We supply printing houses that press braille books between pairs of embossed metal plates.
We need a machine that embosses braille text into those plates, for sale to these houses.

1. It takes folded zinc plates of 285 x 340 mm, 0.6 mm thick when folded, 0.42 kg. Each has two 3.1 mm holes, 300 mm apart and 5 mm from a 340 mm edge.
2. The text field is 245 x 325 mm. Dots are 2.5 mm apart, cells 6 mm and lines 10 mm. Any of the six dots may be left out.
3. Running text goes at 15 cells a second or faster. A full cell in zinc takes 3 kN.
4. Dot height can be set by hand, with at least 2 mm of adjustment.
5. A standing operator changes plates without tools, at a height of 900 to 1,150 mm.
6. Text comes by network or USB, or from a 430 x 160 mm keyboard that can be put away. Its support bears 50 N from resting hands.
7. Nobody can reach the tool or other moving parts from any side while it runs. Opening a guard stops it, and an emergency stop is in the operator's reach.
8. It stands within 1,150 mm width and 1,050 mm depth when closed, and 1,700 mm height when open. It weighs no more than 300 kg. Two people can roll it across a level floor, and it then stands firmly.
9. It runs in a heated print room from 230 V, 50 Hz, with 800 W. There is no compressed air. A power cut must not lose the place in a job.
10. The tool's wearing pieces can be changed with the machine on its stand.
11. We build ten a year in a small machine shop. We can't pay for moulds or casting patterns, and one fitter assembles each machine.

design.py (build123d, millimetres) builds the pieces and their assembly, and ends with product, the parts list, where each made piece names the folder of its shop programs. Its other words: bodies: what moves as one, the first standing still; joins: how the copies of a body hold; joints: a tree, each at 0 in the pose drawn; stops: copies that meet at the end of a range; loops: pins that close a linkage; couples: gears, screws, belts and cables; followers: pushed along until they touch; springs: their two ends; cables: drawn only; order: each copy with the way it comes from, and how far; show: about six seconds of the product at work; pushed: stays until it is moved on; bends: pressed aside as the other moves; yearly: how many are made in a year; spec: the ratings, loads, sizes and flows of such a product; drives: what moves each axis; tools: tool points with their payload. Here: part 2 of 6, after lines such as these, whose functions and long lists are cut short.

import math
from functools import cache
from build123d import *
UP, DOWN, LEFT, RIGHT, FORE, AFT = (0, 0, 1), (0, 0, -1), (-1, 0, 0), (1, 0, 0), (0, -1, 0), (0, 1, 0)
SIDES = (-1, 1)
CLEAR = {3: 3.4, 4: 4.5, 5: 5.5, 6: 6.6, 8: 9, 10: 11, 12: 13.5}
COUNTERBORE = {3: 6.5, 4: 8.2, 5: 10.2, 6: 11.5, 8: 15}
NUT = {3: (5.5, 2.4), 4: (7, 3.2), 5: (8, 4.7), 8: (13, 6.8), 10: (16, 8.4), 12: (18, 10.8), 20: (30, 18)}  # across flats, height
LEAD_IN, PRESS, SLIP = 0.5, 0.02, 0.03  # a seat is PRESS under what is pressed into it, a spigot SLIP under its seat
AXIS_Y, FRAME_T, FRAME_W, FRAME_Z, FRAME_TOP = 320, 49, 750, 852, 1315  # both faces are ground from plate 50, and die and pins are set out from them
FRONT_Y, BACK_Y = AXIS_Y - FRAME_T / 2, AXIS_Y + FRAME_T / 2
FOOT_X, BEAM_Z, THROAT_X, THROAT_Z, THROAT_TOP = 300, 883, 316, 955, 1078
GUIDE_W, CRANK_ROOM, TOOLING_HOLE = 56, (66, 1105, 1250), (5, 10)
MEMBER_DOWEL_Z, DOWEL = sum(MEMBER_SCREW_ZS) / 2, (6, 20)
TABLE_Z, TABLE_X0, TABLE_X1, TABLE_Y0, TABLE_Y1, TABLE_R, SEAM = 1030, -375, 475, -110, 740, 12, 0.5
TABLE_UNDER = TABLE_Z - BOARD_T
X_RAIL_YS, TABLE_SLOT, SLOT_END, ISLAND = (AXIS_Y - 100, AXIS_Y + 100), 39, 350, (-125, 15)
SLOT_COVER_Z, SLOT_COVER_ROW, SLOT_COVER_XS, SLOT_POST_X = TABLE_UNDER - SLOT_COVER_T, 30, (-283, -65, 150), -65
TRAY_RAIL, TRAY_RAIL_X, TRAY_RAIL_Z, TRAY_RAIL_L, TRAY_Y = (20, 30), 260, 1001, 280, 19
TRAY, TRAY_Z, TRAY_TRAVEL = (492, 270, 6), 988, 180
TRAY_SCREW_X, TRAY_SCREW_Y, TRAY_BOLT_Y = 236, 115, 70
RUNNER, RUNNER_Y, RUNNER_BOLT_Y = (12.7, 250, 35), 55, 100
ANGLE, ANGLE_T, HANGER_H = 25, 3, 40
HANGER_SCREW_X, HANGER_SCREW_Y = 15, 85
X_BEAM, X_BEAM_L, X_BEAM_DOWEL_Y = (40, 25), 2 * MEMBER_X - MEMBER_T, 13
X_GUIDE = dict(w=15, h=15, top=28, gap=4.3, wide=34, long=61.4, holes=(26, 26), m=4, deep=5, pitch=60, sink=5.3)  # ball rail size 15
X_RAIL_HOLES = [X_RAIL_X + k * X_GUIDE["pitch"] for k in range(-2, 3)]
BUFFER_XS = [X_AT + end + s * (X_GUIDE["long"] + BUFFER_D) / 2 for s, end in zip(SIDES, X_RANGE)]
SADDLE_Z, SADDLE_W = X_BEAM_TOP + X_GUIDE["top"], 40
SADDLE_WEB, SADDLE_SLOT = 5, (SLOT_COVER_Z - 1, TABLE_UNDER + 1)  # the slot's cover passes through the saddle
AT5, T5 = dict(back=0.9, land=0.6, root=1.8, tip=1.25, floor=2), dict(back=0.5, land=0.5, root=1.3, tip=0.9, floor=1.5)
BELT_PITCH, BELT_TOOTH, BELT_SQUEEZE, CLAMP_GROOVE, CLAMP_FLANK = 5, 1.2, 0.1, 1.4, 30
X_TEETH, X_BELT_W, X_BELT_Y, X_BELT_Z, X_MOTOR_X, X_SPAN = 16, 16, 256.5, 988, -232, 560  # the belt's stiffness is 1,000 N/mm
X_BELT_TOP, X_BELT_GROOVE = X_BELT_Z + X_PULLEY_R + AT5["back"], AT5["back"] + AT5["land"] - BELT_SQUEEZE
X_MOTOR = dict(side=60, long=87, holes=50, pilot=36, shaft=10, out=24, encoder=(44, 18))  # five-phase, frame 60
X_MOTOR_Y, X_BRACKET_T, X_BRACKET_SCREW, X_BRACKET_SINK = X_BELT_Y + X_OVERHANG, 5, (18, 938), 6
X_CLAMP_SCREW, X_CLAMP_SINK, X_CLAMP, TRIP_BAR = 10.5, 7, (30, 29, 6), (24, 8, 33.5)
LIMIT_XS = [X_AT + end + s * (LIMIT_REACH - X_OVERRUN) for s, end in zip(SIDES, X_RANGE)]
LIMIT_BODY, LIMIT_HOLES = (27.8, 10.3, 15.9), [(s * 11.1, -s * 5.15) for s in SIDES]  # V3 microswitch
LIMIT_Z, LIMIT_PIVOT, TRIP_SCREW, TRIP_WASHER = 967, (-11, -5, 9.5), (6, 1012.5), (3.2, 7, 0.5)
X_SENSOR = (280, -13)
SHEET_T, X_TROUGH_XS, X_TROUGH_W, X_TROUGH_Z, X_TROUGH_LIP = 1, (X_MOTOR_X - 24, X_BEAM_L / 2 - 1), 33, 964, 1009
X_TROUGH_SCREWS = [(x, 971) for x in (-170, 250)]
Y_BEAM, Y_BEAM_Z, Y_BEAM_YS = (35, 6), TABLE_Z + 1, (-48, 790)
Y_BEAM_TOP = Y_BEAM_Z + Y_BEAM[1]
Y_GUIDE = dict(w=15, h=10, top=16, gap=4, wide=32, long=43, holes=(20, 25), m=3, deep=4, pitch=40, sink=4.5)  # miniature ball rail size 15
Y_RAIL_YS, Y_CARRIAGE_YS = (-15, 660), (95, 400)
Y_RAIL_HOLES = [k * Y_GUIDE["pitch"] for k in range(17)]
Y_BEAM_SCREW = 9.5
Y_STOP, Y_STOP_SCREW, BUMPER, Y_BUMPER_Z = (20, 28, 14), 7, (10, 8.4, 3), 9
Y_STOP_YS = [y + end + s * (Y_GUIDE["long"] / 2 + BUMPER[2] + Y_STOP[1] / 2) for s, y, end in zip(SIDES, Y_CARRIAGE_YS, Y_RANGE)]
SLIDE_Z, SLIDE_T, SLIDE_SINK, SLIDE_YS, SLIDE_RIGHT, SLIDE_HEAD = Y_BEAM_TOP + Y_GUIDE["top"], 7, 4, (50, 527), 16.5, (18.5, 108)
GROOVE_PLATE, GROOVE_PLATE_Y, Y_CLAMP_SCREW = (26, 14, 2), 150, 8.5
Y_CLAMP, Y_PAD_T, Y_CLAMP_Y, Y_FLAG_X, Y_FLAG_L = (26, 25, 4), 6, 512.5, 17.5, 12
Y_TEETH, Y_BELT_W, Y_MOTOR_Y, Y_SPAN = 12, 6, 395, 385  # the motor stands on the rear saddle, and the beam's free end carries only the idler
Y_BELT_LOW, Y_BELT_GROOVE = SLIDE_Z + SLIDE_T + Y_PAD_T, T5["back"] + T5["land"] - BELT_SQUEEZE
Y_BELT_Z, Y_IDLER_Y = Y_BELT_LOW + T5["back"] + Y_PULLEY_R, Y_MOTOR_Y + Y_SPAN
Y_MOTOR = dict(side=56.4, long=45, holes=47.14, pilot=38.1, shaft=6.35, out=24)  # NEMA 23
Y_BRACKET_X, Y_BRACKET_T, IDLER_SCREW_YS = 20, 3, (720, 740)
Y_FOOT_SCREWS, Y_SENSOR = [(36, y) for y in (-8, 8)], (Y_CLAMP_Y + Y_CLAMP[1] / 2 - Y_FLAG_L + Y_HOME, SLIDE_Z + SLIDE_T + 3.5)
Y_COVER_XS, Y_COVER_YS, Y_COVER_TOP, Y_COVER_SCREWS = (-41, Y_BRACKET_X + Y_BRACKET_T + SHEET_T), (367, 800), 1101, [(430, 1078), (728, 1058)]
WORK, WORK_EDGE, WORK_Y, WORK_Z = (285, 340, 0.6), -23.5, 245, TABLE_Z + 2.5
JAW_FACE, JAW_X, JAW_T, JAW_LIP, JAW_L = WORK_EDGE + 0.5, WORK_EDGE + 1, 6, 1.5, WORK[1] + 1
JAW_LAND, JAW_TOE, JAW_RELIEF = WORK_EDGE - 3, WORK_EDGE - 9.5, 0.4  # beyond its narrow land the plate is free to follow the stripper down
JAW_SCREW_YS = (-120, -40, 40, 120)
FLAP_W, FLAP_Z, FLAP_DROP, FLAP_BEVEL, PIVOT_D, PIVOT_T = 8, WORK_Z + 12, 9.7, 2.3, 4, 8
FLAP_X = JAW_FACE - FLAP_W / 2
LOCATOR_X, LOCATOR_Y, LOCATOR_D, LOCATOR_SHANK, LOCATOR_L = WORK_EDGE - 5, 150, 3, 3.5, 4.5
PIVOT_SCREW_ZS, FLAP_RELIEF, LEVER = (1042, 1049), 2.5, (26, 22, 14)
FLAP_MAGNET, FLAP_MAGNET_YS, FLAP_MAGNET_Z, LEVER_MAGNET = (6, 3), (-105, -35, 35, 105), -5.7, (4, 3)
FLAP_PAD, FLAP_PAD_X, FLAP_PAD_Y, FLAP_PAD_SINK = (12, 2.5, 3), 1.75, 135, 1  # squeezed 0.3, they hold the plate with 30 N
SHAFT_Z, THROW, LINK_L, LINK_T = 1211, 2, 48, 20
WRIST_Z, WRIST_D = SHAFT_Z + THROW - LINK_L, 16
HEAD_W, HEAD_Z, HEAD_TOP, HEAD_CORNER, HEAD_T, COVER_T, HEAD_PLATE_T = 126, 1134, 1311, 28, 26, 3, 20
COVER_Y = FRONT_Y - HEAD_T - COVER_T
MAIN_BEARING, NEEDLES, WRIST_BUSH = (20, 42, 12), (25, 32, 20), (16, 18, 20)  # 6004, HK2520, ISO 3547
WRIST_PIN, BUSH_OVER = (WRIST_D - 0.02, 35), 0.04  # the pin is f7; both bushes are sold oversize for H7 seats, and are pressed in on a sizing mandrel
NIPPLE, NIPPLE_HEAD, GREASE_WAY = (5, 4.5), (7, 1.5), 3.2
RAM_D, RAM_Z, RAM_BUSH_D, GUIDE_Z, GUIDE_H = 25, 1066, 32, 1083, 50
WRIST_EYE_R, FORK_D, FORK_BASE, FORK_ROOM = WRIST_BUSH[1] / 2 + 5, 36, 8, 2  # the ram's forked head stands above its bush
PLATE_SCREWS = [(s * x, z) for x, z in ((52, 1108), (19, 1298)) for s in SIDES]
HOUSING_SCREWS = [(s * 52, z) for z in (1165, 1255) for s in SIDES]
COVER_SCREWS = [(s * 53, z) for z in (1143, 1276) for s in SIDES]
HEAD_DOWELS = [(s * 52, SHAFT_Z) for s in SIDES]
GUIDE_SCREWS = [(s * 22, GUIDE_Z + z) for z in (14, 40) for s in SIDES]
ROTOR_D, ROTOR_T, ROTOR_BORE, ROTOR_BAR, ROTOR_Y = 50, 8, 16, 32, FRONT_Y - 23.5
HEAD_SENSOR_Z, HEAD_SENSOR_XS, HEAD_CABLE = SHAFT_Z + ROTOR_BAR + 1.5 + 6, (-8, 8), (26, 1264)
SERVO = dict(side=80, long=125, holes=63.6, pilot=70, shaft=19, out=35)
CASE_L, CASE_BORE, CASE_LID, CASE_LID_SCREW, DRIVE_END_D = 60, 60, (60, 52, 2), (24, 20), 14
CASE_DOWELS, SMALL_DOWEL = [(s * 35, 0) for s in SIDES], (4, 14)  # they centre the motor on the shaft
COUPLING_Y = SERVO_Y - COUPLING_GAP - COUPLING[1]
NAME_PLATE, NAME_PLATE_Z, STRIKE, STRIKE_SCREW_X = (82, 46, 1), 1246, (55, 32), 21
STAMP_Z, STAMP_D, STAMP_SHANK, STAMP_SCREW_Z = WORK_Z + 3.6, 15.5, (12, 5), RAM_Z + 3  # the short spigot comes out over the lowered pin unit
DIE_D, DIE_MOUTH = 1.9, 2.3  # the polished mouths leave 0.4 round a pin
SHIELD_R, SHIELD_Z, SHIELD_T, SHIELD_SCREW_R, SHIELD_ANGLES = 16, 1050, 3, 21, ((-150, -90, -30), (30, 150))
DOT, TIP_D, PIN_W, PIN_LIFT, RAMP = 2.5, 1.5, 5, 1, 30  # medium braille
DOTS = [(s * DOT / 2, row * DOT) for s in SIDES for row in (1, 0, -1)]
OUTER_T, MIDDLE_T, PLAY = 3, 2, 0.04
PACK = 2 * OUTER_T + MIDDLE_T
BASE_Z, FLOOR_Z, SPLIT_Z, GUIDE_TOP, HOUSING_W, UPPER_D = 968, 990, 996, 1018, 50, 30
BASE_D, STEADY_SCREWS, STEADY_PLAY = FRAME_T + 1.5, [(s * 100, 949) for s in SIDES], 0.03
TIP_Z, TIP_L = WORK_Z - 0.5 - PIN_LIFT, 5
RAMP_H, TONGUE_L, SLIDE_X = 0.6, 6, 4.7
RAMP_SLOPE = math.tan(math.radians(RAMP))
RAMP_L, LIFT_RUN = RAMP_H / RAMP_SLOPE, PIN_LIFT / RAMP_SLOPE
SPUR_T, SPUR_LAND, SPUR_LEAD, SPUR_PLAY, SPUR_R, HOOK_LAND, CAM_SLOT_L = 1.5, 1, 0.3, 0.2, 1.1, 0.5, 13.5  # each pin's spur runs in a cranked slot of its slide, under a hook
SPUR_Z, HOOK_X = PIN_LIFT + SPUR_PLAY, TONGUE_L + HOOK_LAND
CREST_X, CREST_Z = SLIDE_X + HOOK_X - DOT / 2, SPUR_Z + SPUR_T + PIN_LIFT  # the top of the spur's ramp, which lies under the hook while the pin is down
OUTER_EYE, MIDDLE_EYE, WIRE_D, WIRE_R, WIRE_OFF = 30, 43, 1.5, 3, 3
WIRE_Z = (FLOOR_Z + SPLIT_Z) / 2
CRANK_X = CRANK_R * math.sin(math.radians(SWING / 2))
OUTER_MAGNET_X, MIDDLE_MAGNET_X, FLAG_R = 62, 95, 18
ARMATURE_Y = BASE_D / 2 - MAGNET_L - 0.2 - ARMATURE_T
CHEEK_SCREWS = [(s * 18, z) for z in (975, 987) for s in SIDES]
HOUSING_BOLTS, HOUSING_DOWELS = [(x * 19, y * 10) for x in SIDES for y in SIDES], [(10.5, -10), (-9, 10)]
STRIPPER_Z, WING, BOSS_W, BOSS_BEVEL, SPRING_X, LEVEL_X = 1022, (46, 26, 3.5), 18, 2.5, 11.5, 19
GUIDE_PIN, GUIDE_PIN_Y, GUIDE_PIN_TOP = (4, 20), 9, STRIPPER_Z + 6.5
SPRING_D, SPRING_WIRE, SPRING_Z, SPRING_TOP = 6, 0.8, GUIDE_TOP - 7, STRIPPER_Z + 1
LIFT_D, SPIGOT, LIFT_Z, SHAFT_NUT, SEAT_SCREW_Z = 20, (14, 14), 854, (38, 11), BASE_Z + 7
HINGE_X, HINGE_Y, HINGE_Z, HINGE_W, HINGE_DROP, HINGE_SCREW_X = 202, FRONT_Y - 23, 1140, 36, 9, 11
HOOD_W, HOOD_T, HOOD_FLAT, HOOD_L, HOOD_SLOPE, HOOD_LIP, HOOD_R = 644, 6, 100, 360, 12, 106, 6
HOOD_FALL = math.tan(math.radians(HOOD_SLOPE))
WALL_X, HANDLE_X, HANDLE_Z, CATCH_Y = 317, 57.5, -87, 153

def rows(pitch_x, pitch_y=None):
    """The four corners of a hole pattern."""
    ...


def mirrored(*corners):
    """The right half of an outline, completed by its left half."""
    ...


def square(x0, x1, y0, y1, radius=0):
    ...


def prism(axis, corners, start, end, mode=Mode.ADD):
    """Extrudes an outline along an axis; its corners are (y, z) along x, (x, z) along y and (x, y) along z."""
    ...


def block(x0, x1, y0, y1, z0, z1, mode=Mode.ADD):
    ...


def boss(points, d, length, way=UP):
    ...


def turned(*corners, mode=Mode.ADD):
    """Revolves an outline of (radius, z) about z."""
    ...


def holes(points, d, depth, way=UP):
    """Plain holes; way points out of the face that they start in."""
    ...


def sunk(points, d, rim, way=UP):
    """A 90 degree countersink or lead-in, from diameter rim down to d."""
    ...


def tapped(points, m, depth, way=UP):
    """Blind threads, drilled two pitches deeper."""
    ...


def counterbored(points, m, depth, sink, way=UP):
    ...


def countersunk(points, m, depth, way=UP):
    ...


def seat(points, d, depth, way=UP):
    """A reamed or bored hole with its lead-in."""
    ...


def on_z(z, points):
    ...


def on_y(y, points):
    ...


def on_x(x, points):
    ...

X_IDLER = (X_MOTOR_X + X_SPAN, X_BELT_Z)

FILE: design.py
def make_tray():
    w, d, t = TRAY
    with BuildPart() as tray:
        prism("z", square(-w / 2, w / 2, -d / 2, d / 2, 6), 0, t)
        countersunk(on_z(t, rows(2 * TRAY_SCREW_X, 2 * TRAY_SCREW_Y)), 4, t)
    return tray.part


@cache
def make_tray_rail():
    w, h = TRAY_RAIL
    with BuildPart() as rail:
        block(-w / 2, w / 2, -TRAY_RAIL_L / 2, TRAY_RAIL_L / 2, -h / 2, h / 2)
        block(-w / 2 + 2, w / 2 - 2, -TRAY_RAIL_L / 2, TRAY_RAIL_L / 2, -h / 2 + 2, h / 2 - 2, Mode.SUBTRACT)
        holes([(w / 2, s * TRAY_BOLT_Y, 0) for s in SIDES], CLEAR[4], w, RIGHT)
    return rail.part


def angle_section(w, h):
    return [(0, 0), (w, 0), (w, ANGLE_T), (ANGLE_T, ANGLE_T), (ANGLE_T, h), (0, h)]


@cache
def make_tray_angle():
    with BuildPart() as angle:
        prism("y", angle_section(ANGLE, ANGLE), -TRAY[1] / 2, TRAY[1] / 2)
        holes([(0, s * TRAY_BOLT_Y, TRAY_RAIL_Z - TRAY_Z + ANGLE_T) for s in SIDES], CLEAR[4], ANGLE_T, LEFT)
        holes([(TRAY_RAIL_X - TRAY_RAIL[0] / 2 - TRAY_SCREW_X, s * TRAY_SCREW_Y, 0) for s in SIDES], CLEAR[4], ANGLE_T, DOWN)
    return angle.part


@cache
def make_tray_hanger():
    with BuildPart() as hanger:
        prism("y", angle_section(ANGLE, HANGER_H), -RUNNER[1] / 2, RUNNER[1] / 2)
        holes([(0, s * RUNNER_BOLT_Y, TABLE_UNDER - TRAY_RAIL_Z) for s in SIDES], CLEAR[4], ANGLE_T, LEFT)
        holes([(HANGER_SCREW_X, s * HANGER_SCREW_Y, 0) for s in SIDES], CLEAR[5], ANGLE_T, DOWN)
    return hanger.part


# ---------------------------------------------------------------- X axis
def x_beam(switches):
    w, h = X_BEAM
    with BuildPart() as beam:
        block(-X_BEAM_L / 2, X_BEAM_L / 2, -w / 2, w / 2, 0, h)
        for s, way in zip(SIDES, (LEFT, RIGHT)):
            tapped([(s * X_BEAM_L / 2, 0, h / 2)], 8, 17, way)
            seat([(s * X_BEAM_L / 2, k * X_BEAM_DOWEL_Y, h / 2) for k in SIDES], DOWEL[0] + PRESS, DOWEL[1] / 2 + 2, way)
        tapped([(x, 0, h) for x in X_RAIL_HOLES + BUFFER_XS], 4, 12)
        tapped([(SLOT_POST_X, 0, h)], 3, 8)
        if switches:
            tapped([(x + dx, -w / 2, LIMIT_Z + dz - THROAT_Z) for x in LIMIT_XS for dx, dz in LIMIT_HOLES], 3, 7, FORE)
            tapped([(x, w / 2, z - THROAT_Z) for x, z in X_TROUGH_SCREWS], 4, 8, AFT)
            holes([(*X_SENSOR, h)], 5, 10)
            holes([(*X_SENSOR, 0)], CLEAR[6], h - 10, DOWN)
    return beam.part


def make_front_x_beam():
    return x_beam(True)


def make_rear_x_beam():
    return x_beam(False)


SADDLE_H, SADDLE_D, SADDLE_GRIP, SADDLE_TAB_Z, SADDLE_TAB_TOP = Y_BEAM_Z - SADDLE_Z, X_GUIDE["wide"] / 2 + 0.75, 4, 3, SADDLE_SLOT[0] - SADDLE_Z
SADDLE_ROOF = Y_BEAM_Z - SADDLE_SLOT[1]
X_BELT_OFF = X_BELT_Y - X_RAIL_YS[0]


def saddle_cuts(web):
    """web is the side on which the saddle reaches round the slot's cover."""
    block(Y_COVER_XS[0], -Y_BEAM[0] / 2, -SADDLE_W, SADDLE_W, SADDLE_H - 2, SADDLE_H, Mode.SUBTRACT)  # room for the jaw
    block(-2 * SADDLE_W, 2 * SADDLE_W, -web * SADDLE_D, web * (SADDLE_D - SADDLE_WEB), SADDLE_TAB_TOP, SADDLE_H - SADDLE_ROOF, Mode.SUBTRACT)
    counterbored(on_z(SADDLE_H, rows(*X_GUIDE["holes"])), 4, SADDLE_H, SADDLE_H - SADDLE_GRIP)
    holes([(0, s * Y_BEAM_SCREW, SADDLE_H) for s in SIDES], 6, SADDLE_ROOF)


def make_front_saddle():
    """Stands on the front carriage, reaches up through the table's slot and back to the belt."""
    d, pad = SADDLE_D, X_BELT_TOP - SADDLE_Z
    with BuildPart() as saddle:
        block(-SADDLE_W / 2, SADDLE_W / 2, -d, d, 0, SADDLE_H)
        block(-SADDLE_W / 2, SADDLE_W / 2, d, X_BELT_OFF + X_CLAMP[1] / 2, SADDLE_TAB_Z, SADDLE_TAB_TOP)
        block(-X_CLAMP[0] / 2, X_CLAMP[0] / 2, X_BELT_OFF - X_CLAMP[1] / 2, X_BELT_OFF + X_CLAMP[1] / 2, pad - X_BELT_GROOVE, SADDLE_TAB_Z)
        block(-X_CLAMP[0] / 2, X_CLAMP[0] / 2, X_BELT_OFF - X_BELT_W / 2 - 0.2, X_BELT_OFF + X_BELT_W / 2 + 0.2, pad - X_BELT_GROOVE, pad, Mode.SUBTRACT)
        saddle_cuts(1)
        counterbored([(0, X_BELT_OFF + s * X_CLAMP_SCREW, SADDLE_TAB_TOP) for s in SIDES], 3, SADDLE_TAB_TOP - pad + X_BELT_GROOVE, X_CLAMP_SINK)
        tapped([(s * TRIP_SCREW[0], -d, TRIP_SCREW[1] - SADDLE_Z) for s in SIDES], 3, 6, FORE)
    return saddle.part


def make_rear_saddle():
    """Long enough to shut the table's slot under the Y belt guard."""
    with BuildPart() as saddle:
        block(Y_COVER_XS[0], Y_FOOT_SCREWS[0][0] + 8, -SADDLE_D, SADDLE_D, 0, SADDLE_H)
        saddle_cuts(-1)
        holes(on_z(SADDLE_H, Y_FOOT_SCREWS), 4, SADDLE_ROOF)
    return saddle.part


def make_trip_bar():
    """Its wide holes set how far it presses the limit switches."""
    w, t, h = TRIP_BAR
    with BuildPart() as bar:
        prism("y", mirrored((w / 2 - 4, -h), (w / 2, 4 - h), (w / 2, 0)), -t, 0)
        holes([(s * TRIP_SCREW[0], -t, TRIP_SCREW[1] - SADDLE_Z - SADDLE_TAB_TOP) for s in SIDES], CLEAR[4], t, FORE)
    return bar.part


def clamp_grooves(length):
    """Where the belt's teeth lie, from the clamp's middle."""
    return [(k + 0.5) * BELT_PITCH - length / 2 for k in range(length // BELT_PITCH)]


def belt_clamp(belt, size, screw, hole):
    """A plate that meshes with a belt along x; its grooves face up."""
    (length, w, t), floor = size, belt["floor"] / 2
    mouth = floor + CLAMP_GROOVE * math.tan(math.radians(CLAMP_FLANK))
    with BuildPart() as clamp:
        block(-length / 2, length / 2, -w / 2, w / 2, 0, t)
        for x in clamp_grooves(length):
            prism("y", [(x - floor, t - CLAMP_GROOVE), (x + floor, t - CLAMP_GROOVE), (x + mouth, t), (x - mouth, t)], -w / 2, w / 2, Mode.SUBTRACT)
        holes([(0, s * screw, t) for s in SIDES], hole, t)
    return clamp.part


def make_x_belt_clamp():
    return belt_clamp(AT5, X_CLAMP, X_CLAMP_SCREW, 3)


def make_x_motor_bracket():
    """Origin: the motor's face. The slots tension the belt; their screws are sunk, so that the trough passes them."""
    w, low, screw_z = X_MOTOR["side"] / 2 + 2, X_BRACKET_SCREW[1] - 12 - X_BELT_Z, X_BRACKET_SCREW[1] - X_BELT_Z
    with BuildPart() as bracket:
        block(-w, w, -X_BRACKET_T, 0, low, w - 1)
        block(-w, w, 0, FRONT_Y - X_MOTOR_Y, low, THROAT_Z - 1 - X_BELT_Z)
        holes([(0, 0, 0)], X_MOTOR["pilot"] + 0.1, X_BRACKET_T, AFT)
        holes(on_y(0, rows(X_MOTOR["holes"])), 4, X_BRACKET_T, AFT)
        for width, depth in ((CLEAR[6], FRONT_Y - X_MOTOR_Y + X_BRACKET_T), (COUNTERBORE[6], X_BRACKET_SINK)):
            with BuildSketch(Plane.XZ.offset(X_BRACKET_T)):
                with Locations(*[(s * X_BRACKET_SCREW[0], screw_z) for s in SIDES]):
                    SlotOverall(12 - CLEAR[6] + width, width)
            extrude(amount=-depth, mode=Mode.SUBTRACT)
    return bracket.part


def channel(start, end, web, *lips):
    """The section of a folded U: outside from start to end, with its web's outside at web and its two edges at lips."""
    t, way = SHEET_T, math.copysign(SHEET_T, lips[0] - web)
    return [(start, lips[0]), (start, web, 2 * t), (end, web, 2 * t), (end, lips[1]), (end - t, lips[1]), (end - t, web + way, t), (start + t, web + way, t), (start + t, lips[0])]


X_TROUGH_Y, CORNER_GAP = X_RAIL_YS[0] + X_BEAM[0] / 2, 2 * SHEET_T + 0.5


def make_x_belt_guard():
    """A trough under the middle table; the motor's bracket and the side member close what it leaves open."""
    (left, right), front, rear, t, top = X_TROUGH_XS, X_TROUGH_Y, X_TROUGH_Y + X_TROUGH_W, SHEET_T, SLOT_COVER_Z - 1
    motor, narrow, z = X_MOTOR_X + X_MOTOR["side"] / 2 + 6, rear - 5.5, X_TROUGH_Z
    with BuildPart() as guard:
        prism("x", channel(front, rear, z, X_TROUGH_LIP, top), left + CORNER_GAP, right)
        block(left, motor, narrow, rear, z, top, Mode.SUBTRACT)
        prism("y", [(left, top), (left, z, 2 * t), (motor, z), (motor, z + t), (left + t, z + t, t), (left + t, top)], front + CORNER_GAP, narrow)
        block(X_IDLER[0] - 8, X_IDLER[0] + 8, rear - t, rear, X_BELT_Z - 8, top, Mode.SUBTRACT)
        holes(on_y(front, X_TROUGH_SCREWS), CLEAR[4], t, FORE)
        holes(on_y(rear, X_TROUGH_SCREWS), 7.5, t, AFT)  # for the screws and their key
    return guard.part


X_IDLER_W, Y_IDLER_W = X_BELT_W + 5, Y_BELT_W + 4
X_SPACER_L, Y_SPACER_L = FRONT_Y - X_BELT_Y - X_IDLER_W / 2, Y_BRACKET_X - Y_IDLER_W / 2


X_SPACER, Y_SPACER, SPACER_CHAMFER = (8.2, 13), (5.2, 8.5), 0.3


def spacer(bore, d, length):
    c = SPACER_CHAMFER
    with BuildPart() as sleeve:
        turned((bore / 2, 0), (d / 2 - c, 0), (d / 2, c), (d / 2, length - c), (d / 2 - c, length), (bore / 2, length))
    return sleeve.part


def make_x_idler_spacer():
    return spacer(*X_SPACER, X_SPACER_L)


def make_y_idler_spacer():
    return spacer(*Y_SPACER, Y_SPACER_L)


# ---------------------------------------------------------------- Y axis and plate holder
Y_BEAM_SCREWS = [(0, y + s * Y_BEAM_SCREW) for y in X_RAIL_YS for s in SIDES]
Y_STOP_SCREWS = [(0, y + s * Y_STOP_SCREW) for y in Y_STOP_YS for s in SIDES]


def make_y_beam():
    """The play of the rail's screws squares Y to X, and that of the jaw's screws squares the plate."""
    w, h = Y_BEAM
    with BuildPart() as beam:
        prism("y", mirrored((w / 2, 0), (w / 2, 1), (w / 2 - h + 1, h)), *Y_BEAM_YS)
        holes([(0, y, h) for y in Y_RAIL_HOLES] + on_z(h, Y_STOP_SCREWS), 3, h)
        holes([(0, y, h) for y in IDLER_SCREW_YS], 4, h)
        countersunk(on_z(h, Y_BEAM_SCREWS), 6, h)
    return beam.part


@cache
def make_y_stop():
    w, d, h = Y_STOP
    with BuildPart() as stop:
        block(-w / 2, w / 2, -d / 2, d / 2, 0, h)
        counterbored([(0, s * Y_STOP_SCREW, h) for s in SIDES], 3, h, 3.5)
    return stop.part


def make_y_motor_bracket():
    """Origin: the middle of the rear saddle's top."""
    t, x, half, w = Y_BRACKET_T, Y_BRACKET_X, X_GUIDE["wide"] / 2, Y_MOTOR["side"] / 2
    y, z = Y_MOTOR_Y - X_RAIL_YS[1], Y_BELT_Z - Y_BEAM_Z
    end = Y_FOOT_SCREWS[0][0] + 8
    with BuildPart() as bracket:
        prism("y", [(x, 0, 2 * t), (end, 0), (end, t), (x + t, t, t), (x + t, z + 9), (x, z + 9)], -half, half)
        prism("x", [(-half, 14), (y + w, 14), (y + w, z + w, 3), (y - w, z + w, 3), (y - w, z - w, 3)], x, x + t)
        holes([(x, y, z)], Y_MOTOR["pilot"] + 0.3, t, LEFT)
        holes(on_x(x + t, [(y + dy, z + dz) for dy, dz in rows(Y_MOTOR["holes"])]), 4, t, RIGHT)
        holes([(x + t, Y_COVER_SCREWS[0][0] - X_RAIL_YS[1], Y_COVER_SCREWS[0][1] - Y_BEAM_Z)], 3, t, RIGHT)
        holes([(x, Y_SENSOR[0] - X_RAIL_YS[1], Y_SENSOR[1] - Y_BEAM_Z)], 5, t, LEFT)
        holes(on_z(t, Y_FOOT_SCREWS), CLEAR[4], t)
    return bracket.part


def make_y_idler_bracket():
    """Origin: on the beam, under the idler's axis. The slots tension the belt, and the foot shuts the guard from below."""
    t, x, z, half = Y_BRACKET_T, Y_BRACKET_X, Y_BELT_Z - Y_BEAM_TOP, 15
    front, left = IDLER_SCREW_YS[0] - Y_IDLER_Y - 10, Y_COVER_XS[0] + 3
    with BuildPart() as bracket:
        prism("y", [(left, 0), (x + t, 0, 2 * t), (x + t, z + half), (x, z + half), (x, t, t), (left, t)], front, half)
        prism("x", [(front, z + half), (front, 18), (-half, z + half)], x, x + t, Mode.SUBTRACT)
        holes([(x, 0, z)], CLEAR[5], t, LEFT)
        holes([(x + t, Y_COVER_SCREWS[1][0] - Y_IDLER_Y, Y_COVER_SCREWS[1][1] - Y_BEAM_TOP)], 3, t, RIGHT)
        with BuildSketch():
            with Locations(*[(0, y - Y_IDLER_Y) for y in IDLER_SCREW_YS]):
                SlotOverall(10, CLEAR[4], rotation=90)
        extrude(amount=t, mode=Mode.SUBTRACT)
    return bracket.part


def make_y_belt_guard():
    """A hood of four folded walls; the holder runs in under its front wall. Origin: on the floor under the Y beam's middle line."""
    (left, right), (front, rear), top, t, low = Y_COVER_XS, Y_COVER_YS, Y_COVER_TOP, SHEET_T, Y_BEAM_TOP + 3
    nut, sensor, motor = Y_IDLER_Y - 9, X_RAIL_YS[1] + 20, Y_MOTOR_Y + Y_MOTOR["side"] / 2 + 1
    with BuildPart() as guard:
        prism("y", channel(left, right, top, WORK_Z + 3, low), front + CORNER_GAP, rear - CORNER_GAP)
        prism("x", channel(front, rear, top, FLAP_Z + 8, low), left + CORNER_GAP, right - CORNER_GAP)
        block(JAW_X - 3.5, right, front, front + t, low, Y_BELT_LOW - SEAM, Mode.SUBTRACT)
        block(Y_BRACKET_X - SEAM, right, front, motor, low, top, Mode.SUBTRACT)
        for ends, edge in (((nut, rear), Y_BELT_Z + 7), ((front, sensor), Y_SENSOR[1] + 7)):
            block(right - t, right, *ends, low, edge, Mode.SUBTRACT)
        with BuildSketch(Plane.YZ.offset(right)):
            with Locations(Y_COVER_SCREWS[0]):
                Circle(CLEAR[3] / 2)
            with Locations(Y_COVER_SCREWS[1]):
                SlotOverall(9, CLEAR[3])
        extrude(amount=-t, mode=Mode.SUBTRACT)
    return guard.part


SLIDE_SCREWS = [(x, y + dy) for y in Y_CARRIAGE_YS for dy, x in rows(*Y_GUIDE["holes"])]
JAW_SCREWS = [(JAW_X + JAW_T / 2, WORK_Y + y) for y in JAW_SCREW_YS]
GROOVE_PLATE_SCREWS, Y_CLAMP_SCREWS = ([(s * Y_CLAMP_SCREW, y) for s in SIDES] for y in (GROOVE_PLATE_Y, Y_CLAMP_Y))
SLIDE_LEFT, LEVER_IN = JAW_X - 1.5, 11
LEVER_CRANK = LEVER_IN - LEVER[0] - 4  # from the flap's front end
LEVER_MAGNET_AT = (FLAP_X + PIVOT_D / 2, WORK_Y - WORK[1] / 2 + LEVER_CRANK, SLIDE_Z + SLIDE_T / 2)


def make_y_slide():
    left, (front, rear) = SLIDE_LEFT, SLIDE_YS
    with BuildPart() as slide:
        prism("z", [(left, front), (SLIDE_HEAD[0], front), SLIDE_HEAD, (SLIDE_RIGHT, SLIDE_HEAD[1] + 4, 3.2), (SLIDE_RIGHT, rear), (left, rear)], 0, SLIDE_T)
        prism("z", square(-4, 4, GROOVE_PLATE_Y - 16, rear - 3, 3.5), SLIDE_T - 3, SLIDE_T, Mode.SUBTRACT)
        counterbored(on_z(SLIDE_T, SLIDE_SCREWS + JAW_SCREWS), 3, SLIDE_T, SLIDE_SINK)
        holes(on_z(SLIDE_T, GROOVE_PLATE_SCREWS + Y_CLAMP_SCREWS), 3, SLIDE_T)
        holes([(left, LEVER_MAGNET_AT[1], SLIDE_T / 2)], LEVER_MAGNET[0] + 0.1, LEVER_MAGNET_AT[0] + LEVER_MAGNET[1] - left, LEFT)
    return slide.part


def make_groove_plate():
    w, d, t = GROOVE_PLATE
    with BuildPart() as plate:
        prism("z", square(-w / 2, w / 2, -d / 2, d / 2, 3), 0, t)
        holes([(s * Y_CLAMP_SCREW, 0, t) for s in SIDES], CLEAR[3], t)
    return plate.part


def make_y_belt_clamp():
    w, length, t = Y_CLAMP
    return belt_clamp(T5, (length, w, t), Y_CLAMP_SCREW, CLEAR[3])


def make_y_belt_pad():
    """Carries the belt's back. It is of steel, and the lug on its right side is the margin sensor's flag."""
    (w, d, _), t = Y_CLAMP, Y_PAD_T + Y_BELT_GROOVE
    edge = d / 2 - Y_FLAG_L
    with BuildPart() as pad:
        prism("z", [(-w / 2, -d / 2), (w / 2, -d / 2), (w / 2, edge, 3.2), (Y_FLAG_X, edge), (Y_FLAG_X, d / 2), (-w / 2, d / 2)], 0, t)
        block(-Y_BELT_W / 2 - SEAM, Y_BELT_W / 2 + SEAM, -d, d, Y_PAD_T, t, Mode.SUBTRACT)
        holes([(s * Y_CLAMP_SCREW, 0, t) for s in SIDES], CLEAR[3], t)
    return pad.part

def make_jaw():
    """The plate lies on its land, and the flap shuts against its face. Origin: on the Y beam's middle line, level with the plate's underside."""
    top, half, mid, back = SLIDE_Z - WORK_Z, JAW_L / 2, JAW_X + JAW_T / 2, JAW_X + JAW_T
    heel, ledge = -Y_BEAM[0] / 2 - 1, FLAP_Z - WORK_Z - 2.5
    with BuildPart() as jaw:
        prism("y", [(JAW_TOE, -JAW_LIP), (heel, -JAW_LIP), (heel, JAW_LIP), (back, JAW_LIP), (back, top), (JAW_X, top), (JAW_X, ledge), (JAW_FACE, ledge), (JAW_FACE, 0),
                    (JAW_LAND, 0), (JAW_LAND, -JAW_RELIEF), (JAW_TOE, -JAW_RELIEF)], -half, half)
        tapped([(mid, y, top) for y in JAW_SCREW_YS], 3, 6)
        for s, way in zip(SIDES, (FORE, AFT)):
            tapped([(mid, s * half, z - WORK_Z) for z in PIVOT_SCREW_ZS], 3, 6, way)
        holes([(LOCATOR_X, s * LOCATOR_Y, -JAW_LIP) for s in SIDES], LOCATOR_SHANK - PRESS, JAW_LIP, DOWN)
    return jaw.part


FLAP_SCREW_Y = -WORK[1] / 2 + 6


def pad_outline(play=0):
    with BuildSketch() as sketch:
        SlotOverall(FLAP_PAD[0] + play, FLAP_PAD[1] + play, rotation=90)
    return sketch.sketch


def make_flap():
    """Origin: the middle of its hinge line. Its pads swing past plumb under that line, so that their own push keeps it shut."""
    w, low, half, c = FLAP_W / 2, -FLAP_DROP, WORK[1] / 2, FLAP_BEVEL
    with BuildPart() as flap:
        prism("y", mirrored((w, low), (w, w - c), (w - c, w)), -half, half)
        for y in (-LOCATOR_Y, LOCATOR_Y, FLAP_SCREW_Y):
            block(-w, w, y - 3, y + 3, low, low + FLAP_RELIEF, Mode.SUBTRACT)
        for s in SIDES:
            extrude(Pos(FLAP_PAD_X, s * FLAP_PAD_Y, low) * pad_outline(0.1), amount=FLAP_PAD_SINK, mode=Mode.SUBTRACT)
        holes([(0, -half, 0)], PIVOT_D + 0.03, 12, FORE)
        holes([(0, half, 0)], PIVOT_D - PRESS, 12, AFT)
        holes([(0, FLAP_SCREW_Y, low + FLAP_RELIEF)], 3, -low - FLAP_RELIEF, DOWN)
        holes([(w, y, FLAP_MAGNET_Z) for y in FLAP_MAGNET_YS], FLAP_MAGNET[0] + 0.1, FLAP_MAGNET[1], RIGHT)
    return flap.part


@cache
def make_flap_pad():
    with BuildPart() as pad:
        extrude(pad_outline(), amount=FLAP_PAD[2])
    return pad.part


@cache
def make_pivot_block():
    w, x0, x1, top = FLAP_W / 2, JAW_X - FLAP_X, JAW_X + JAW_T - FLAP_X, SLIDE_Z - FLAP_Z
    with BuildPart() as pivot:
        prism("y", [(-w, -6, 2), (x1, -6), (x1, top), (x0, top), (x0, w, 1.6), (-w, w, 2)], -PIVOT_T / 2, PIVOT_T / 2)
        holes([(0, -PIVOT_T / 2, 0)], PIVOT_D + 0.1, PIVOT_T, FORE)
        holes([((x0 + x1) / 2, -PIVOT_T / 2, z - FLAP_Z) for z in PIVOT_SCREW_ZS], CLEAR[3], PIVOT_T, FORE)
    return pivot.part


def bent_rod(points, d, radius):
    with BuildPart() as rod:
        with BuildLine() as path:
            FilletPolyline(*points, radius=radius)
        with BuildSketch(Plane(points[0], z_dir=Vector(points[1]) - Vector(points[0]))):
            Circle(d / 2)
        sweep(path=path.line)
    return rod.part


LEVER_R = 6
LEVER_PATH = [(0, LEVER_IN, 0), (0, LEVER_CRANK, 0), (-LEVER[1], LEVER_CRANK, 0), (-LEVER[1], LEVER_CRANK - LEVER[2], 0)]


def make_flap_lever():
    """Of magnetic stainless steel: with the flap open, a magnet in the slide holds it."""
    return bent_rod(LEVER_PATH, PIVOT_D, LEVER_R)


def make_embossing_plate():
    w, d, t = WORK
    with BuildPart() as plate:
        block(-w, 0, -d / 2, d / 2, 0, t)
        holes([(LOCATOR_X - WORK_EDGE, s * LOCATOR_Y, t) for s in SIDES], LOCATOR_D + 0.1, t)
    return plate.part


# ---------------------------------------------------------------- Head; origins lie on the shaft's axis
def from_shaft(y, points):
    return [(x, y, z - SHAFT_Z) for x, z in points]


def head_outline(low):
    w, top = HEAD_W / 2, HEAD_TOP - SHAFT_Z
    return mirrored((w, low - SHAFT_Z, 3), (w, top - HEAD_CORNER, 3), (w - HEAD_CORNER, top, 3))


ROTOR_ROOM = 11


def make_head_housing():
    with BuildPart() as housing:
        prism("y", head_outline(HEAD_Z), -HEAD_T, 0)
        prism("y", square(-38, 38, -38, 62, 10), -HEAD_T, ROTOR_ROOM - HEAD_T, Mode.SUBTRACT)
        seat([(0, 0, 0)], MAIN_BEARING[1] - PRESS, MAIN_BEARING[2], AFT)
        holes([(0, 0, 0)], MAIN_BEARING[1] - 6, HEAD_T, AFT)
        counterbored(from_shaft(-HEAD_T, HOUSING_SCREWS), 6, HEAD_T, 7, FORE)
        tapped(from_shaft(-HEAD_T, COVER_SCREWS), 4, 9, FORE)
        tapped(from_shaft(-HEAD_T, STRIKE_SCREWS), 3, 8, FORE)
        tapped(from_shaft(ROTOR_ROOM - HEAD_T, [(x, HEAD_SENSOR_Z) for x in HEAD_SENSOR_XS]), 3, 7, FORE)
        holes(from_shaft(0, [HEAD_CABLE]), CLEAR[6], HEAD_T, AFT)
        seat(from_shaft(0, HEAD_DOWELS), 6.02, 12, AFT)
        holes([(0, ROTOR_Y + ROTOR_T / 2 - FRONT_Y, HEAD_Z - SHAFT_Z)], CLEAR[4], SHAFT_Z - HEAD_Z - 30, DOWN)  # for the rotor's key
    return housing.part


CATCH_TOP = -HINGE_DROP - (CATCH_Y - HOOD_FLAT) * HOOD_FALL
CATCH_H = 7
CATCH_FACE = (HINGE_Y + CATCH_TOP + CATCH_H * math.cos(math.radians(HOOD_SLOPE)), HINGE_Z + CATCH_Y + CATCH_H * math.sin(math.radians(HOOD_SLOPE)))
STRIKE_Z = HINGE_Z + CATCH_Y
STRIKE_SCREWS = [(s * STRIKE_SCREW_X, STRIKE_Z) for s in SIDES]


def make_head_cover():
    with BuildPart() as cover:
        prism("y", head_outline(HEAD_Z), 0, COVER_T)
        holes(from_shaft(0, COVER_SCREWS), CLEAR[4], COVER_T, FORE)
        holes([(0, 0, 0)], 4, COVER_T, FORE)  # for the grease gun's nozzle; a screw shuts it
        holes(from_shaft(0, STRIKE_SCREWS), CLEAR[3], COVER_T, FORE)
    return cover.part


def make_name_plate():
    w, h, t = NAME_PLATE
    with BuildPart() as plate:
        prism("y", square(-w / 2, w / 2, -h / 2, h / 2, 5), -t, 0)
    return plate.part


STRIKE_GRIP, STRIKE_T = 3, COVER_Y - CATCH_FACE[0] + (STRIKE_Z - CATCH_FACE[1]) * HOOD_FALL


def make_strike():
    """A wedge that faces the guard's magnet."""
    (w, h), thick = STRIKE, STRIKE_T
    with BuildPart() as strike:
        prism("x", [(0, -h / 2), (0, h / 2), (-thick - h / 2 * HOOD_FALL, h / 2), (-thick + h / 2 * HOOD_FALL, -h / 2)], -w / 2, w / 2)
        holes([(s * STRIKE_SCREW_X, 0, 0) for s in SIDES], CLEAR[3], 12, AFT)
        holes([(s * STRIKE_SCREW_X, -12, 0) for s in SIDES], COUNTERBORE[3], 12 - STRIKE_GRIP, FORE)
    return strike.part


def make_head_plate():
    t = HEAD_PLATE_T
    with BuildPart() as plate:
        prism("y", head_outline(GUIDE_Z), 0, t)
        seat([(0, 0, 0)], MAIN_BEARING[1] - PRESS, MAIN_BEARING[2], FORE)
        holes([(0, 0, 0)], MAIN_BEARING[1] - 6, t, FORE)
        holes(from_shaft(0, PLATE_SCREWS), 8, t, FORE)
        counterbored(on_y(0, rows(SERVO["holes"])), 5, t, 6, FORE)
        counterbored(from_shaft(t, GUIDE_SCREWS), 6, t, 7, AFT)
        holes(on_y(0, CASE_DOWELS), SMALL_DOWEL[0] - PRESS, t, FORE)
        sunk(on_y(t, CASE_DOWELS), SMALL_DOWEL[0] - PRESS, SMALL_DOWEL[0] + 2 * LEAD_IN, AFT)
        holes(from_shaft(0, [HEAD_CABLE]), CLEAR[6], t, FORE)
        seat(from_shaft(0, HEAD_DOWELS), 6.02, 12, FORE)
    return plate.part


def shield_screws(angles):
    return [(SHIELD_SCREW_R * math.cos(math.radians(a)), SHIELD_SCREW_R * math.sin(math.radians(a))) for a in angles]


def make_ram_guide():
    w, d = GUIDE_W / 2 - 0.05, FRAME_T / 2
    with BuildPart() as guide:
        block(-w, w, -d, d, 0, GUIDE_H)
        seat([(0, 0, GUIDE_H)], RAM_BUSH_D, GUIDE_H)
        tapped([(x, d, z - GUIDE_Z) for x, z in GUIDE_SCREWS], 6, 14, AFT)
        tapped(on_z(0, shield_screws(sum(SHIELD_ANGLES, ()))), 3, 6.5, DOWN)
    return guide.part


def relief(r, shoulder, way, sizes):
    """An undercut like DIN 509 E, from a ground seat to its shoulder; the seat lies toward way."""
    depth, width, radius = sizes
    return [(r, shoulder + way * width), (r - depth, shoulder + way * (width - depth / math.tan(math.radians(15)))), (r - depth, shoulder, radius), (r - depth + radius + 0.1, shoulder)]


SHAFT_FLAT, RELIEF, STAMP_RELIEF = 1, (0.3, 2.5, 0.5), (0.2, 1.5, 0.5)
THROW_ENDS = (-FRAME_T / 2, FRAME_T / 2 - 1)  # the rear bearing locates the shaft
SHAFT_ENDS = (ROTOR_Y + NIPPLE_HEAD[1] - AXIS_Y, COUPLING_Y + 20 - AXIS_Y)
SHAFT_SEATS = (NEEDLES[0] - 0.01, MAIN_BEARING[0] + 0.01, ROTOR_BORE - 0.02, DRIVE_END_D - 0.02)


def make_eccentric_shaft():
    """Along z, with the throw toward +y and the motor's end at -z. Hardened and ground: the needles run on it, and are greased through it."""
    (e0, e1), c = THROW_ENDS, LEAD_IN
    b, front, rear = FRAME_T / 2 + MAIN_BEARING[2], -SHAFT_ENDS[0], -SHAFT_ENDS[1]
    throw, j, r0, r1 = (d / 2 for d in SHAFT_SEATS)
    with BuildPart() as shaft:
        turned((0, rear), (r1 - c, rear), (r1, rear + c), (r1, -b), (j - c, -b), (j, c - b), *relief(j, e0, -1, RELIEF), *relief(j, e1, 1, RELIEF)[::-1], (j, b - c), (j - c, b),
               (r0, b), (r0, front - c), (r0 - c, front), (0, front))
        boss([(0, THROW, e0)], 2 * throw, e1 - e0)
        block(-r0, r0, -r0 - 1, SHAFT_FLAT - ROTOR_BORE / 2, b + 3, front, Mode.SUBTRACT)
        block(-r1, r1, DRIVE_END_D / 2 - SHAFT_FLAT, r1 + 1, rear, rear + 18, Mode.SUBTRACT)
        holes([(0, 0, front)], NIPPLE[0], front + GREASE_WAY)
        holes([(0, THROW - throw, 0)], GREASE_WAY, throw - THROW, FORE)  # on the side that the blow doesn't load
    return shaft.part


def make_rotor():
    """Its bar passes the sensor at top dead centre."""
    with BuildPart() as rotor:
        with BuildSketch(Plane.XZ):
            Circle(ROTOR_D / 2)
            with Locations((0, ROTOR_BAR / 2)):
                Rectangle(10, ROTOR_BAR)
        extrude(amount=-ROTOR_T)
        holes([(0, 0, 0)], ROTOR_BORE, ROTOR_T, FORE)
        holes([(0, ROTOR_T / 2, -ROTOR_D / 2)], 4, ROTOR_D / 2, DOWN)
    return rotor.part


def make_link():
    big, small = NEEDLES[1] / 2 + 7, WRIST_EYE_R
    lean = math.asin((big - small) / LINK_L)
    with BuildPart() as link:
        with BuildSketch(Plane.XZ):
            Circle(big)
            with Locations((0, -LINK_L)):
                Circle(small)
            Polygon(*mirrored((small * math.cos(lean), -LINK_L - small * math.sin(lean)), (big * math.cos(lean), -big * math.sin(lean))), align=None)
        extrude(amount=LINK_T / 2, both=True)
        seat([(0, -LINK_T / 2, 0)], NEEDLES[1] - PRESS, LINK_T, FORE)
        seat([(0, -LINK_T / 2, -LINK_L)], WRIST_BUSH[1], LINK_T, FORE)
    return link.part


def make_wrist_pin():
    r, length, c = WRIST_PIN[0] / 2, WRIST_PIN[1], LEAD_IN
    with BuildPart() as pin:
        turned((0, 0), (r - c, 0), (r, c), (r, length - c), (r - c, length), (0, length))
    return pin.part


RAM_L, RAM_PLAY, WRIST_SEAT = WRIST_Z - RAM_Z + WRIST_EYE_R, 0.04, WRIST_PIN[0] - 0.03
FORK_DEPTH = 2 * WRIST_EYE_R + FORK_ROOM
RAM_SHOULDER = RAM_L - FORK_DEPTH - FORK_BASE


def make_ram():
    r, fork, wrist, top, c = (RAM_D - RAM_PLAY) / 2, FORK_D / 2, WRIST_Z - RAM_Z, RAM_L, LEAD_IN
    with BuildPart() as ram:
        turned((0, 0), (r - c, 0), (r, c), *relief(r, RAM_SHOULDER, -1, RELIEF), (fork - c, RAM_SHOULDER), (fork, RAM_SHOULDER + c), (fork, top - c), (fork - c, top), (0, top))
        seat([(0, 0, 0)], STAMP_SHANK[0], STAMP_SHANK[1] + 2, DOWN)
        block(-fork, fork, -LINK_T / 2 - 0.1, LINK_T / 2 + 0.1, top - FORK_DEPTH, top, Mode.SUBTRACT)
        holes([(0, -fork, wrist)], WRIST_SEAT, FORK_D, FORE)
        holes([(0, -RAM_D / 2, STAMP_SCREW_Z - RAM_Z)], 3, RAM_D / 2, FORE)
    return ram.part


STAMP_FLAT, STAMP_FACE, STAMP_CONE = 0.8, (7, 10), (6, 14)


def make_stamp():
    """The female die. Its face is narrow, so that it misses the cell before."""
    r, shank, neck, c = STAMP_D / 2, (STAMP_SHANK[0] - SLIP) / 2, RAM_Z - STAMP_Z, LEAD_IN
    top, tip = neck + STAMP_SHANK[1], STAMP_FACE[1] / 2
    with BuildPart() as stamp:
        turned((0, 0), (tip, 0), (tip, STAMP_CONE[0]), (r, STAMP_CONE[1]), (r, neck), *relief(shank, neck, 1, STAMP_RELIEF)[::-1], (shank, top - c), (shank - c, top), (0, top))
        for s in SIDES:
            block(s * STAMP_FACE[0] / 2, s * r, -r, r, 0, 4, Mode.SUBTRACT)
        block(-r, r, -r, STAMP_FLAT - STAMP_SHANK[0] / 2, neck + STAMP_RELIEF[1] - 0.3, top, Mode.SUBTRACT)
        holes(on_z(0, DOTS), DIE_D, 2.5, DOWN)
        sunk(on_z(0, DOTS), DIE_D, DIE_MOUTH, DOWN)
    return stamp.part


def shield(angles):
    h, side = GUIDE_Z - SHIELD_Z, math.copysign(1, angles[0])
    with BuildPart() as guard:
        turned((RAM_D / 2 + 1, 0), (25, 0), (25, -SHIELD_T), (SHIELD_R, -SHIELD_T), (SHIELD_R, -h), (RAM_D / 2 + 1, -h))
        block(-30, 30, side * SEAM, -side * 30, -h, 0, Mode.SUBTRACT)
        holes(on_z(0, shield_screws(angles)), CLEAR[3], SHIELD_T)
    return guard.part


def make_front_stamp_guard():
    return shield(SHIELD_ANGLES[0])


def make_rear_stamp_guard():
    return shield(SHIELD_ANGLES[1])


CASE_LID_SCREWS = [(x, CASE_L / 2 + y) for x, y in rows(2 * CASE_LID_SCREW[0], 2 * CASE_LID_SCREW[1])]


def make_coupling_case():
    w = SERVO["side"] / 2
    with BuildPart() as case:
        prism("y", square(-w, w, -w, w, 3), 0, CASE_L)
        holes([(0, 0, 0)], CASE_BORE, CASE_L, FORE)
        seat([(0, CASE_L, 0)], SERVO["pilot"] + 0.03, 4, AFT)
        tapped(on_y(0, rows(SERVO["holes"])), 5, 13, FORE)
        seat(on_y(0, CASE_DOWELS), SMALL_DOWEL[0] + PRESS, SMALL_DOWEL[1] / 2 + 2, FORE)
        tapped(on_y(CASE_L, rows(SERVO["holes"])), 5, 13, AFT)
        prism("z", square(-16, 16, 7, CASE_L - 8, 6), w - 15, w, Mode.SUBTRACT)
        tapped(on_z(w, CASE_LID_SCREWS), 3, 7)
    return case.part


def make_coupling_cover():
    w, d, t = CASE_LID
    with BuildPart() as cover:
        prism("z", square(-w / 2, w / 2, (CASE_L - d) / 2, (CASE_L + d) / 2, 3), 0, t)
        holes(on_z(t, CASE_LID_SCREWS), CLEAR[3], t)
    return cover.part


# ---------------------------------------------------------------- Pin unit
LIFT_FLAT, LIFT_NECK = 1, 16.8
LIFT_STEPS = (BEAM_Z - NUT[20][1] - 3 - BASE_Z, BEAM_Z + 4 - BASE_Z, THROAT_Z - 5 - BASE_Z)


def make_elevating_screw():
    """M20 x 2 at both ends, with a plain shank that runs in the beam. Origin: its shoulder."""
    r, s, neck, c = LIFT_D / 2, (SPIGOT[0] - SLIP) / 2, LIFT_NECK / 2, 1.5
    top, end, (low, lower, upper) = SPIGOT[1], LIFT_Z - BASE_Z, LIFT_STEPS
    with BuildPart() as screw:
        turned((0, end), (s - LEAD_IN, end), (s, end + LEAD_IN), (s, low), (r - c, low), (r, low + c), (r, lower), (neck, lower), (neck, lower + 5), (r - SLIP / 2, lower + 5),
               (r - SLIP / 2, upper - 5), (neck, upper - 5), (neck, upper), (r, upper), (r, -c), (r - c, 0), (s, 0), (s, top - LEAD_IN), (s - LEAD_IN, top), (0, top))
        block(-s, s, SPIGOT[0] / 2 - LIFT_FLAT, s + 1, 2.5, top, Mode.SUBTRACT)
    return screw.part


def make_shaft_nut():
    """One of its six holes is a third of a millimetre of dot height. A cranked pin key works it from below, and swings 75 degrees in a magnet plate's window."""
    r, h, c = SHAFT_NUT[0] / 2, SHAFT_NUT[1], LEAD_IN
    with BuildPart() as nut:
        turned((LIFT_D / 2, 0), (r - c, 0), (r, c), (r, h - c), (r - c, h), (LIFT_D / 2, h))
        for k in range(6):
            way = Vector(1, 0, 0).rotate(Axis.Z, 60 * k)
            holes([way * r + Vector(0, 0, h / 2)], 4.2, 5, way)
    return nut.part


def make_lower_pin_housing():
    w, d, h = HOUSING_W / 2, BASE_D / 2, SPLIT_Z - BASE_Z
    with BuildPart() as housing:
        block(-w, w, -d, d, 0, h)
        block(-w, w, -PACK / 2, PACK / 2, FLOOR_Z - BASE_Z, h, Mode.SUBTRACT)
        seat([(0, 0, 0)], SPIGOT[0], SPIGOT[1] + 1, DOWN)
        holes([(0, d, SEAT_SCREW_Z - BASE_Z)], 6, d, AFT)
        tapped(on_z(h, HOUSING_BOLTS), 4, 8.5)
        holes(on_z(h, HOUSING_DOWELS), 4 - PRESS, 8)
        for y, way in ((-d, FORE), (d, AFT)):
            tapped([(x, y, z - BASE_Z) for x, z in CHEEK_SCREWS], 4, 7.5, way)
    return housing.part


def make_upper_pin_housing():
    w, d, h = HOUSING_W / 2, UPPER_D / 2, GUIDE_TOP - SPLIT_Z
    with BuildPart() as housing:
        block(-w, w, -d, d, 0, h)
        block(-PIN_W, PIN_W, -PACK / 2, PACK / 2, 0, h, Mode.SUBTRACT)  # broached, not eroded
        counterbored(on_z(h, HOUSING_BOLTS), 4, h, 8.5)
        holes(on_z(0, HOUSING_DOWELS), 4.02, 8, DOWN)
        holes([(s * SPRING_X, 0, h) for s in SIDES], SPRING_D + 0.5, GUIDE_TOP - SPRING_Z)
        tapped([(s * LEVEL_X, 0, h) for s in SIDES], 3, 10)
        seat([(0, s * GUIDE_PIN_Y, h) for s in SIDES], GUIDE_PIN[0] + SLIP, h)
    return housing.part


def make_stripper():
    """Two hardened pins guide it, so that it touches neither the levelling screws' threads nor the embossing pins."""
    w, d, t = WING
    h = WORK_Z - STRIPPER_Z
    with BuildPart() as stripper:
        block(-w / 2, w / 2, -d / 2, d / 2, 0, t)
        block(-BOSS_W / 2, BOSS_W / 2, -d / 2, d / 2, 0, h)
        chamfer(stripper.faces().sort_by(Axis.Z)[-1].edges(), BOSS_BEVEL)  # the plate's edge rides up it
        prism("z", square(-PIN_W - 1, PIN_W + 1, -PACK / 2 - 1, PACK / 2 + 1, 1.6), 0, h - 3, Mode.SUBTRACT)
        holes(on_z(h, DOTS), TIP_D + 0.2, 3)
        holes([(s * LEVEL_X, 0, t) for s in SIDES], CLEAR[3], t)
        holes([(0, s * GUIDE_PIN_Y, 0) for s in SIDES], GUIDE_PIN[0] - PRESS, GUIDE_PIN_TOP - STRIPPER_Z + 0.5, DOWN)
        holes([(s * SPRING_X, 0, 0) for s in SIDES], SPRING_D + 0.3, SPRING_TOP - STRIPPER_Z, DOWN)
    return stripper.part


def embossing_pin(thick):
    """A flat pin with a round tip, and a spur by which its slide holds it and draws it down. Origin: under the tip, on the floor of the groove."""
    x0, x1, top = PLAY / 2 - DOT / 2, PIN_W - PLAY / 2 - DOT / 2, TIP_Z - FLOOR_Z
    heel, end, neck, c = x1 - RAMP_L, CREST_X + SPUR_LAND, SPUR_Z + SPUR_T, SPUR_LEAD
    spur = [(heel + SPUR_Z / RAMP_SLOPE, SPUR_Z, SPUR_R), (end - c, SPUR_Z), (end, SPUR_Z + c), (end, CREST_Z - c), (end - c, CREST_Z),
            (CREST_X, CREST_Z), (CREST_X - LIFT_RUN, neck, SPUR_R), (x1, neck, SPUR_R)]
    with BuildPart() as pin:
        prism("y", [(x0, 0), (heel, 0), *spur, (x1, top - TIP_L), (x0, top - TIP_L)], (PLAY - thick) / 2, (thick - PLAY) / 2)
        boss([(0, 0, top - TIP_L)], TIP_D, TIP_L - TIP_D / 2)
        with Locations((0, 0, top - TIP_D / 2)):
            Sphere(TIP_D / 2, arc_size1=0, align=(Align.CENTER, Align.CENTER, Align.MIN))
    return pin.part


@cache
def make_outer_pin():
    return embossing_pin(OUTER_T)


@cache
def make_middle_pin():
    return embossing_pin(MIDDLE_T)


def ramp_slide(thick, eye):
    """Its tongue wedges under a pin, and then carries it on a flat. Its hook holds the pin against the stripper, and draws it down on the way back. Origin: the tongue's tip."""
    h, t = SPLIT_Z - FLOOR_Z - PLAY, (thick - PLAY) / 2
    root, nose, floor, hook = HOOK_X + SPUR_LAND + 0.5, PIN_LIFT - RAMP_H, 2 * PIN_LIFT, CREST_Z + SPUR_PLAY
    slot = [(TONGUE_L, hook), (HOOK_X, hook), (HOOK_X + LIFT_RUN, hook + PIN_LIFT, SPUR_R), (CAM_SLOT_L, hook + PIN_LIFT, SPUR_R),
            (CAM_SLOT_L, floor, SPUR_R), (root + LIFT_RUN, floor), (root, PIN_LIFT, SPUR_R)]
    with BuildPart() as slide:
        prism("y", [(0, 0), (eye + 3.5, 0), (eye + 3.5, h), (TONGUE_L, h), *slot, (RAMP_L, PIN_LIFT), (0, nose)], -t, t)
        holes([(eye, -t, WIRE_Z - FLOOR_Z)], WIRE_D + 0.1, 2 * t, FORE)
    return slide.part


@cache
def make_outer_slide():
    return ramp_slide(OUTER_T, OUTER_EYE)


@cache
def make_middle_slide():
    return ramp_slide(MIDDLE_T, MIDDLE_EYE)


def wire_path(magnet_x, eye, face, hook):
    """From the end in the slide to the end in the armature, for a slide whose near face lies at -face."""
    run, y = magnet_x + CRANK_X - SLIDE_X - eye, -face - WIRE_OFF
    return [(0, hook - face, 0), (0, y, 0), (run, y, 0), (run, -ARMATURE_Y - 2.4, 0)]


OUTER_WIRE = wire_path(OUTER_MAGNET_X, OUTER_EYE, PACK / 2, OUTER_T - 0.3)
MIDDLE_WIRE = wire_path(MIDDLE_MAGNET_X, MIDDLE_EYE, MIDDLE_T / 2, MIDDLE_T + 1)
WIRE_LANES = (-OUTER_WIRE[1][1], -MIDDLE_WIRE[1][1])


@cache
def make_outer_wire():
    return bent_rod(OUTER_WIRE, WIRE_D, WIRE_R)


@cache
def make_middle_wire():
    return bent_rod(MIDDLE_WIRE, WIRE_D, WIRE_R)


PLATE_MAGNETS = (-OUTER_MAGNET_X, OUTER_MAGNET_X, MIDDLE_MAGNET_X)
